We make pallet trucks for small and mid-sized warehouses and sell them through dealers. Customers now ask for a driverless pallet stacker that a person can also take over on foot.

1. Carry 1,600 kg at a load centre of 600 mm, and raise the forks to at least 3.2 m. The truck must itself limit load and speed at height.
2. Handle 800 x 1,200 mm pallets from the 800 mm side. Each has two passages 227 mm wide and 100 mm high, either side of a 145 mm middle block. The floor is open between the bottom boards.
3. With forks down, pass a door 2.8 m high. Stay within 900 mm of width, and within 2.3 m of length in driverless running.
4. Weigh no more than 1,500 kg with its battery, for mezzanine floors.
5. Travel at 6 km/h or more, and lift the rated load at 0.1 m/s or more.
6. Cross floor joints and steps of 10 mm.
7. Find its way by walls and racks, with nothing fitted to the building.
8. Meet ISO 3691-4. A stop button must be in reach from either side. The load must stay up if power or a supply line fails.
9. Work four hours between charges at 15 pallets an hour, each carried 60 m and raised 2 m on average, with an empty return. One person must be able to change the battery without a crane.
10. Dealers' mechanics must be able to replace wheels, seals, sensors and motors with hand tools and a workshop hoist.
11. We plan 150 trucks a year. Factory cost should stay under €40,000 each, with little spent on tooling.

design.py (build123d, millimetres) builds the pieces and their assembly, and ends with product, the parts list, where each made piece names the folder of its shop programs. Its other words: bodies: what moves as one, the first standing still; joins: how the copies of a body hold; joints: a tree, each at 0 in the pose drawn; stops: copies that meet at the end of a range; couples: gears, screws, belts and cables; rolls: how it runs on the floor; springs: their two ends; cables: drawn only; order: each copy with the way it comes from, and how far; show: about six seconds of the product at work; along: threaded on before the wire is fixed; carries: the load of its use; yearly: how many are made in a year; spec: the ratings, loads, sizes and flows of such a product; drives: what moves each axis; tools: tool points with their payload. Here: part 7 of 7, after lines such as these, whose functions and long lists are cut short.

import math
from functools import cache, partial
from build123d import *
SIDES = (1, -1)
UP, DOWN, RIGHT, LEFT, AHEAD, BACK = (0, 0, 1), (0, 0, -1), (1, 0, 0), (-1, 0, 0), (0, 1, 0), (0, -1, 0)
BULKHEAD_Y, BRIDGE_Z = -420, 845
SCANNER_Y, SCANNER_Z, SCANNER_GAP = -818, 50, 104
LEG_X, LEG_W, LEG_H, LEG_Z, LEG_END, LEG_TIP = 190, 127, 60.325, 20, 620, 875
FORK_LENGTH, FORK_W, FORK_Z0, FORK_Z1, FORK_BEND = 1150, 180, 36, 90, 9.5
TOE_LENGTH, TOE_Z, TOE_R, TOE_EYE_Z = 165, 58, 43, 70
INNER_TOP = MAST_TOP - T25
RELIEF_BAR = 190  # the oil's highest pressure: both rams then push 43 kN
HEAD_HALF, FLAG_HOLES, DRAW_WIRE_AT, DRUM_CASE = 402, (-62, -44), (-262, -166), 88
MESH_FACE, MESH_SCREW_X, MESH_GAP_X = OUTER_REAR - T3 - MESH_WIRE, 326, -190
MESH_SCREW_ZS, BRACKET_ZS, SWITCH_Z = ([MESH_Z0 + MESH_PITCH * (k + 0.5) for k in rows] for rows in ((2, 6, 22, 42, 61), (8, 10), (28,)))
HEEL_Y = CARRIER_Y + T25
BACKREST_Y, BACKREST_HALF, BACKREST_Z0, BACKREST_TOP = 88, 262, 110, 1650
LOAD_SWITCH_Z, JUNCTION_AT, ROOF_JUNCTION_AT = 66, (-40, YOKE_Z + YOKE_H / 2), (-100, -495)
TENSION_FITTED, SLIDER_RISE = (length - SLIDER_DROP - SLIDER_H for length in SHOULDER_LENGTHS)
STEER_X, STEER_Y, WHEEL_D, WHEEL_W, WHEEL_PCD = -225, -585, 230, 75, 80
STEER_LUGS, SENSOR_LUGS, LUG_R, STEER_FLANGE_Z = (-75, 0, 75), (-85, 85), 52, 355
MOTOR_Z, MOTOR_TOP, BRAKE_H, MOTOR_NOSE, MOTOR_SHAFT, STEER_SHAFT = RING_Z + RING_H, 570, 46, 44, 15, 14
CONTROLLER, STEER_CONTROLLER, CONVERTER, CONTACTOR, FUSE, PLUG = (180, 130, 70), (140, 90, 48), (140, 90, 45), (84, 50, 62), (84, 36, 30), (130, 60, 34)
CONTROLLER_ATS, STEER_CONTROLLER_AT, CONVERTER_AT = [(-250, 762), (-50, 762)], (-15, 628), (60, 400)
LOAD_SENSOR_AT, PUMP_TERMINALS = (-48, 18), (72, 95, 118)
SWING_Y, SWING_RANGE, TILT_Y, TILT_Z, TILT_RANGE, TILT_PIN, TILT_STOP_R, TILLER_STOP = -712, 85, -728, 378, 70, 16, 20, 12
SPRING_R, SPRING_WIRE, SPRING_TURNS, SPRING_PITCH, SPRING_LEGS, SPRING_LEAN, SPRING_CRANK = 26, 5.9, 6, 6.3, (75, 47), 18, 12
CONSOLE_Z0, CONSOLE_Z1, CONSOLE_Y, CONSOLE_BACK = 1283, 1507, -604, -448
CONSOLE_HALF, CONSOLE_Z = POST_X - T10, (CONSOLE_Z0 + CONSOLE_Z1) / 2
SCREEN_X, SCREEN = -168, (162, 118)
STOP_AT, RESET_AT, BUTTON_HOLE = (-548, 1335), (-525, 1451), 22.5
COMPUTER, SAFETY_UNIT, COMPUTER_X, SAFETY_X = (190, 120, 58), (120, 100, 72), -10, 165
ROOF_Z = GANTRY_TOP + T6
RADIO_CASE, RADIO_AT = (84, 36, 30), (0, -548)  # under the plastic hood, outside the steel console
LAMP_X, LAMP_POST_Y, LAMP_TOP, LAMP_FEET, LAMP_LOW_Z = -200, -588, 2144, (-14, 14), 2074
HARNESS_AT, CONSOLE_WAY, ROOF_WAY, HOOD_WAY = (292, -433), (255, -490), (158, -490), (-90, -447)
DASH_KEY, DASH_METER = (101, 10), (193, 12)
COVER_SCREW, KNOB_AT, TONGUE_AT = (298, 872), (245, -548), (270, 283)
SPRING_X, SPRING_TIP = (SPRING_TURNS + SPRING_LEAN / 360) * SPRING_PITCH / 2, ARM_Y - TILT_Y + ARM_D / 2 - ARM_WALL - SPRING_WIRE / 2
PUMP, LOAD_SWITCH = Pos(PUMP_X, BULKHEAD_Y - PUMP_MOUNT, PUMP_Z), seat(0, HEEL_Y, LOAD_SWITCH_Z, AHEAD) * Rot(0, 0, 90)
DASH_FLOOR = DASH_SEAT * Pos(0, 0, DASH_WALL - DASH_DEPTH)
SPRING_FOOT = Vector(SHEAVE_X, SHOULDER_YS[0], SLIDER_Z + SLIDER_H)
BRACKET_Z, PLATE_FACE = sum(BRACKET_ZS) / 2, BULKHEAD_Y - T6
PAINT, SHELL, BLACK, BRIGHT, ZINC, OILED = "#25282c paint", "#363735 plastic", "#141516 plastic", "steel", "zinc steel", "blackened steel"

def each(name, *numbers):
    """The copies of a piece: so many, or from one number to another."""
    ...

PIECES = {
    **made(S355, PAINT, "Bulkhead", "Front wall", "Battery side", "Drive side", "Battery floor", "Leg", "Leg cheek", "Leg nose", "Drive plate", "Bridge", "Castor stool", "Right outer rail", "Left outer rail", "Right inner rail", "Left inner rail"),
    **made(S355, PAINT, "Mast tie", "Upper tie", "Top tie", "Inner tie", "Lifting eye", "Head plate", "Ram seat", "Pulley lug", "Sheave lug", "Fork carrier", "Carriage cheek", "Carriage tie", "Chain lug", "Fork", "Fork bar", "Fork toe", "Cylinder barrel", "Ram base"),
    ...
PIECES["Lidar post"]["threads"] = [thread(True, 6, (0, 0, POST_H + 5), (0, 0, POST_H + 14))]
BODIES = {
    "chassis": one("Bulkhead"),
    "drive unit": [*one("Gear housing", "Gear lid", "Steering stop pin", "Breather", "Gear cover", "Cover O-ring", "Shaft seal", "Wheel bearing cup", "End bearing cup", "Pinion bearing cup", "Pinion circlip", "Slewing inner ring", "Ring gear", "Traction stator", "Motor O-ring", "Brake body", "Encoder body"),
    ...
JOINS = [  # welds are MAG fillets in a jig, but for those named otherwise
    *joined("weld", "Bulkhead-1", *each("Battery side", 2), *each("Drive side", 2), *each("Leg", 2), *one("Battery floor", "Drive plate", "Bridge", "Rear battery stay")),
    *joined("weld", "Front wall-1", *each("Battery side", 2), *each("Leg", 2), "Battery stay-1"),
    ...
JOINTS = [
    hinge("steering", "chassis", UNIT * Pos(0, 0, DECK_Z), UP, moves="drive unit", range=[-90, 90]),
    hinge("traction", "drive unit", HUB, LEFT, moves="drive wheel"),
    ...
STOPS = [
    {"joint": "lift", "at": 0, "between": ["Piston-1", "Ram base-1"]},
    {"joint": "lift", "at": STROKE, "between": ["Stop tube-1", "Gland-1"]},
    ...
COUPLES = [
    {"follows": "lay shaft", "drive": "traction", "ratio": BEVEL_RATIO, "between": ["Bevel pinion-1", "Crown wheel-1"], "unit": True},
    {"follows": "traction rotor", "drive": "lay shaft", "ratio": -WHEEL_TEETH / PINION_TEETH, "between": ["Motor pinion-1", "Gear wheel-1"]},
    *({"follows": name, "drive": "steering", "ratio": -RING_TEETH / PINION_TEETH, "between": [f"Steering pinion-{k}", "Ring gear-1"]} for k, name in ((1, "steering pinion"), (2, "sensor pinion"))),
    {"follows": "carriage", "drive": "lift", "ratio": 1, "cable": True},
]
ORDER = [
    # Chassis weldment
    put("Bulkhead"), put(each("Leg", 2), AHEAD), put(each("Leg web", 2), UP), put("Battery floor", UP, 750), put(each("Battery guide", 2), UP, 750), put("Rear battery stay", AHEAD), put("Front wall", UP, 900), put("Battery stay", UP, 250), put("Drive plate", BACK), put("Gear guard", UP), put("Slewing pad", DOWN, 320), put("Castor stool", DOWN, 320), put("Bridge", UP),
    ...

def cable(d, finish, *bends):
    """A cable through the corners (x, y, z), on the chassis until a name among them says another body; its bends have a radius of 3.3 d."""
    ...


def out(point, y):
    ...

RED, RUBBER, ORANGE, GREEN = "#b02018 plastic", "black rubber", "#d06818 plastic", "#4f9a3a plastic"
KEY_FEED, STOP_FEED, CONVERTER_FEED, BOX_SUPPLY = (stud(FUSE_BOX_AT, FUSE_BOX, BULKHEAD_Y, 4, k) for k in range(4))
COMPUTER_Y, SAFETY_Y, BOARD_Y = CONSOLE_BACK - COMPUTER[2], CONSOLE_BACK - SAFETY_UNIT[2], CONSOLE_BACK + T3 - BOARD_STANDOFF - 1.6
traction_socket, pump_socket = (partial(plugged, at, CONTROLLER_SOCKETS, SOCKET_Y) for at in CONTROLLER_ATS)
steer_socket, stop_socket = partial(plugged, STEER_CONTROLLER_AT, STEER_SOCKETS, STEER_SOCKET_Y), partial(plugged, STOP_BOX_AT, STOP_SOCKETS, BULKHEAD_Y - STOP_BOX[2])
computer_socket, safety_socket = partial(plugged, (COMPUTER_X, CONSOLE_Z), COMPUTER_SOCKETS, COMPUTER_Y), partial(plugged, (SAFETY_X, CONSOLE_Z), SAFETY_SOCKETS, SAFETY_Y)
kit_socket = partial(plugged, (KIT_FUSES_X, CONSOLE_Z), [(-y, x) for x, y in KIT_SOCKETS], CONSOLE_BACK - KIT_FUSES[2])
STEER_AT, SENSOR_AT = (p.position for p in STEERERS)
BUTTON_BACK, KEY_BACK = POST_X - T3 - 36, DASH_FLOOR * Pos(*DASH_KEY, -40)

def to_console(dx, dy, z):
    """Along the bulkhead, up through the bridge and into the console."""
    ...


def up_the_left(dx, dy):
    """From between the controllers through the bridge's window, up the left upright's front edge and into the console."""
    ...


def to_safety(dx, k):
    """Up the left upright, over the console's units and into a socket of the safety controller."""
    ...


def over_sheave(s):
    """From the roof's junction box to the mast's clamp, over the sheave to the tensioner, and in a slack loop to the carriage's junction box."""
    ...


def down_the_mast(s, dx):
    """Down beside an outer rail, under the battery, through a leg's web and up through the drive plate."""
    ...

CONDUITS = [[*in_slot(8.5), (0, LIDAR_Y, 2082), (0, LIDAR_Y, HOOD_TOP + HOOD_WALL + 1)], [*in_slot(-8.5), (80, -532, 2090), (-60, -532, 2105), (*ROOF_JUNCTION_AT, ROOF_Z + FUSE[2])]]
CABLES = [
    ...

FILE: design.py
    cable(4, RUBBER, (PUMP * Pos(LOAD_SENSOR_AT[0], -158, LOAD_SENSOR_AT[1])).position, (PUMP * Pos(LOAD_SENSOR_AT[0], -176, LOAD_SENSOR_AT[1])).position, (-83, -602, 690), *pump_socket(1, 60)),
    cable(4, RED, KEY_FEED, out(KEY_FEED, -484), (30, -492, 450), (36, -532, 500), (36, -552, 740), (DASH_KEY[0] - 8, -545, 800), (KEY_BACK * Pos(-8, 0)).position),
    cable(4, RUBBER, (KEY_BACK * Pos(8, 0)).position, (DASH_KEY[0] + 8, -535, 832), (-136, -515, 832), (-136, -480, 850), *to_safety(7, 8)[1:]),
    cable(4, RUBBER, KEY_BACK.position, (DASH_KEY[0], -535, 803), (44, -545, 740), (44, -528, 425), (44, BULKHEAD_Y - CONVERTER[2], 425)),
    cable(4, RUBBER, (KEY_BACK * Pos(0, 8)).position, (DASH_KEY[0], -540, 815), (-200, -545, 815), *traction_socket(3, 44)),
    cable(4, RUBBER, (DASH_FLOOR * Pos(*DASH_METER, -24)).position, (DASH_METER[0], -550, 806), (120, -525, 822), (-235, -530, 825), *traction_socket(2, 34)),
    cable(4, RUBBER, *traction_socket(7, 19)[::-1], *pump_socket(6, 19)), cable(4, RUBBER, *pump_socket(7, 24)[::-1], *steer_socket(2, 46)),
    cable(4, RUBBER, (MESH_SCREW_X + 26, MESH_FACE - 11, SWITCH_Z[0] - 37), (MESH_SCREW_X + 26, MESH_FACE - 11, 1230), (357, -80, 1180), *down_the_mast(1, 6)),
    cable(4, RUBBER, (-300, MESH_FACE - 40, BRACKET_Z - DRUM_CASE / 2), (-300, MESH_FACE - 40, 968), (-357, MESH_FACE - 20, 962), *down_the_mast(-1, -6)),
    cable(1, BRIGHT, *((*DRAW_WIRE_AT, BRACKET_Z + DRUM_CASE / 2 + z) for z in (16, 26)), "inner mast", (*DRAW_WIRE_AT, INNER_TOP - 24), (*DRAW_WIRE_AT, INNER_TOP - 14)),  # the height sensor's wire
    # Up to the console
    cable(8, RUBBER, (CONVERTER_AT[0] + 30, BULKHEAD_Y - CONVERTER[2], CONVERTER_AT[1] + 20), (CONVERTER_AT[0] + 30, -505, CONVERTER_AT[1] + 20), (150, -490, 560), (168, -486, 610), (168, -450, 680), (175, HARNESS_AT[1], 730), *to_console(-4, 0, 815)[1:], (240, -535, 1345), (-60, -535, 1345), *kit_socket(1, 47)),
    cable(5, RUBBER, (20, SCANNER_Y + 52, SCANNER_Z + 60), (20, -700, SCANNER_Z + 60), (92, -578, 190), (92, -578, 480), (95, -510, 560), (52, -470, 690), (52, -470, 830), *to_console(4, 3, 830), (230, -545, 1365), *safety_socket(9, 25)),
    cable(5, RUBBER, "drive unit", (STEER_X, STEER_Y, MOTOR_TOP + BRAKE_H + 36), (STEER_X, STEER_Y, 740), "chassis", (-150, -560, 700), (-135, -455, 835), *to_console(4, -3, 835), (225, -560, 1350), *safety_socket(6, 40)),
    cable(5, RUBBER, (SENSOR_AT.X - 12, SENSOR_AT.Y, STEER_FLANGE_Z + 58), (SENSOR_AT.X - 12, SENSOR_AT.Y + 18, 640), (-158, -461, 660), *up_the_left(-4, 5), (-215, -568, 1314), (155, -568, 1314), *safety_socket(3, 48)),
    cable(5, RUBBER, *traction_socket(6, 19)[::-1], (-260, -512, 750), (-165, -512, 750), *up_the_left(4, 5), (-215, -530, 1322), (COMPUTER_X - 20, -530, 1322), *computer_socket(1, 24)),
    cable(4, RUBBER, (KNOB_AT[0], KNOB_AT[1] + 17, 890), (KNOB_AT[0], -500, 890), (255, -426, 885), (HARNESS_AT[0], -426, 885), (HARNESS_AT[0], -426, 1170), (CONSOLE_WAY[0], -478, 1235), (CONSOLE_WAY[0], -478, 1340), (235, -574, 1380), *safety_socket(7, 54)),
    # In the console
    cable(5, RUBBER, *kit_socket(2, 36)[::-1], (-40, -524, 1372), *computer_socket(2, 18)),
    cable(5, RUBBER, *kit_socket(7, 44)[::-1], (-100, -532, 1456), (SAFETY_X - 60, -538, 1456), *safety_socket(2, 18)),
    cable(5, RUBBER, *computer_socket(0, 34)[::-1], (SCREEN_X, -540, CONSOLE_Z), (SCREEN_X, CONSOLE_Y + 30, CONSOLE_Z)),
    cable(5, RUBBER, *computer_socket(3, 39)[::-1], *safety_socket(1, 25)), cable(5, RUBBER, *safety_socket(0, 36)[::-1], (-240, -556, 1365), (-240, BOARD_Y - 10, 1365)),
    cable(4, RUBBER, (BUTTON_BACK, *STOP_AT), (215, *STOP_AT), (215, STOP_AT[0], 1385), *safety_socket(10, 28)),
    cable(4, RUBBER, (-BUTTON_BACK, *STOP_AT), (150, *STOP_AT), *safety_socket(4, 28)),
    cable(4, RUBBER, (BUTTON_BACK, *RESET_AT), (228, *RESET_AT), (218, -548, 1440), *safety_socket(11, 28)),
    # Roof
    *(cable(16, RUBBER, *run) for run in CONDUITS),
    *(cable(5, RUBBER, *kit_socket(k, 30)[::-1], (20, -565, run[1][2]), *run[2:]) for k, run in zip((6, 4), CONDUITS)),  # the supplies run inside them
    *(cable(4, RUBBER, (HOOD_WAY[0] + dx, ROOF_JUNCTION_AT[1] + 17, ROOF_Z + 22), (HOOD_WAY[0] + dx, HOOD_WAY[1] - 5, ROOF_Z + 22), (HOOD_WAY[0] + dx, HOOD_WAY[1] - 5, 2152), (-130 + dx, -475, 2143), *rest)
      for dx, rest in ((-2.5, [(LAMP_X, -530, 2130), (LAMP_X, -530, 2185), (LAMP_X, -573, 2178)]), (2.5, [(LAMP_X + 30, -545, 2130), (LAMP_X + 30, -570, 2075), (LAMP_X + 30, -617, 2068)]))),
    cable(4, RUBBER, (*RADIO_AT, ROOF_Z + RADIO_CASE[2]), (*RADIO_AT, ROOF_Z + 48), (ROOF_JUNCTION_AT[0], RADIO_AT[1], ROOF_Z + 48), (ROOF_JUNCTION_AT[0], RADIO_AT[1], ROOF_Z + 16), (ROOF_JUNCTION_AT[0], ROOF_JUNCTION_AT[1] - 17, ROOF_Z + 16)),
    *(over_sheave(s) for s in SIDES),
    # Carriage
    cable(5, RUBBER, "carriage", (JUNCTION_AT[0] + 10, 2, JUNCTION_AT[1] + 17), (JUNCTION_AT[0] + 10, 2, 650), (-5, 78, 680), (-5, 78, 1410), (-48, 78, 1440), (-48, 62, 1472)),
    cable(5, RUBBER, "carriage", (JUNCTION_AT[0] - 10, 2, JUNCTION_AT[1] + 17), (JUNCTION_AT[0] - 10, 2, 650), (-90, 60, 670), (-245, 72, 700), (-245, 72, 1600), (-120, 30, 1630), (-75, 15, 1700), (-38, 25, 1700)),
    cable(4, RUBBER, "carriage", (JUNCTION_AT[0], 2, JUNCTION_AT[1] - 17), (JUNCTION_AT[0], -6, 300), (JUNCTION_AT[0], -6, 235), (-10, 62, 225), (0, 62, LOAD_SWITCH_Z + 17)),
    *(cable(3, RUBBER, "carriage", (JUNCTION_AT[0] + 12 * s, 2, JUNCTION_AT[1] - 17), (JUNCTION_AT[0] + 12 * s, 2, 130), *((s * (LEG_X - 70), y, z) for y, z in ((2, 110), (2, 78), (950, 78))), (s * LEG_X, 1060, TOE_EYE_Z), (s * LEG_X, HEEL_Y + FORK_LENGTH - 52, TOE_EYE_Z)) for s in SIDES),
]

product = {
    "name": "Driverless pallet stacker, 1600 kg",
    "yearly": 150,
    "pieces": PIECES,
    "bodies": BODIES,
    "joins": JOINS,
    "joints": JOINTS,
    "stops": STOPS,
    "couples": COUPLES,
    "springs": [{"copy": "Tiller spring-1", "from": ["tiller fork", [-SPRING_X, TILT_Y + SPRING_R, TILT_Z - SPRING_LEGS[1]]], "to": ["tiller", [SPRING_X, TILT_Y + SPRING_TIP, TILT_Z + SPRING_LEGS[0]]]},
                {"copy": "Tension spring-1", "from": ["tensioner", list(SPRING_FOOT)], "to": ["carriage", list(SPRING_FOOT + (0, 0, TENSION_FITTED))]}],
    "rolls": {"along": list(AHEAD), "wheels": [["traction", "Drive wheel-1"], ["castor wheel", "Castor wheel-1"], *([f"roller {k}", f"Load roller-{k}"] for k in range(1, 5))], "driven_by": "traction"},
    "drives": [
        {"joint": "traction", "by": ["Traction stator-1", "Traction rotor-1"], "rated": 120, "peak": 400, "speed": 985, "brake": True},
        {"joint": "steering", "by": ["Steering motor-1", "Steering motor shaft-1"], "rated": 200, "peak": 300, "speed": 90},
        {"joint": "lift", "by": ["Cylinder barrel-1", "Piston rod-1"], "rated": 38000, "peak": 43000, "speed": 65, "brake": True},  # both rams together; the brake is the seat valve
    ],
    "tools": [{"on": "Fork-1", "at": [0, BACKREST_Y + 600, FORK_Z1], "payload_kg": 1600}],  # the load centre, midway between the forks
    "carries": [{"on": each("Fork", 2), "newtons": 15700}],
    "cables": CABLES,
    "order": ORDER,
    "show": [
        {"move": {"traction": 400}, "seconds": 1.5},
        {"move": {"lift": 1400}, "seconds": 2},
        {"move": {"steering": 60, "tiller swing": 45, "tiller tilt": 50}, "seconds": 1},
        {"move": {"steering": 0, "tiller swing": 0, "tiller tilt": 0, "lift": 0}, "seconds": 1.5},
        {"move": {"traction": 0}, "seconds": 1},
    ],
    "spec": {"grams": 1300000, "volts": 24, "watts": 5900, "loads": [{"in": barrel, "bar": RELIEF_BAR} for barrel in each("Cylinder barrel", 2)]},
}
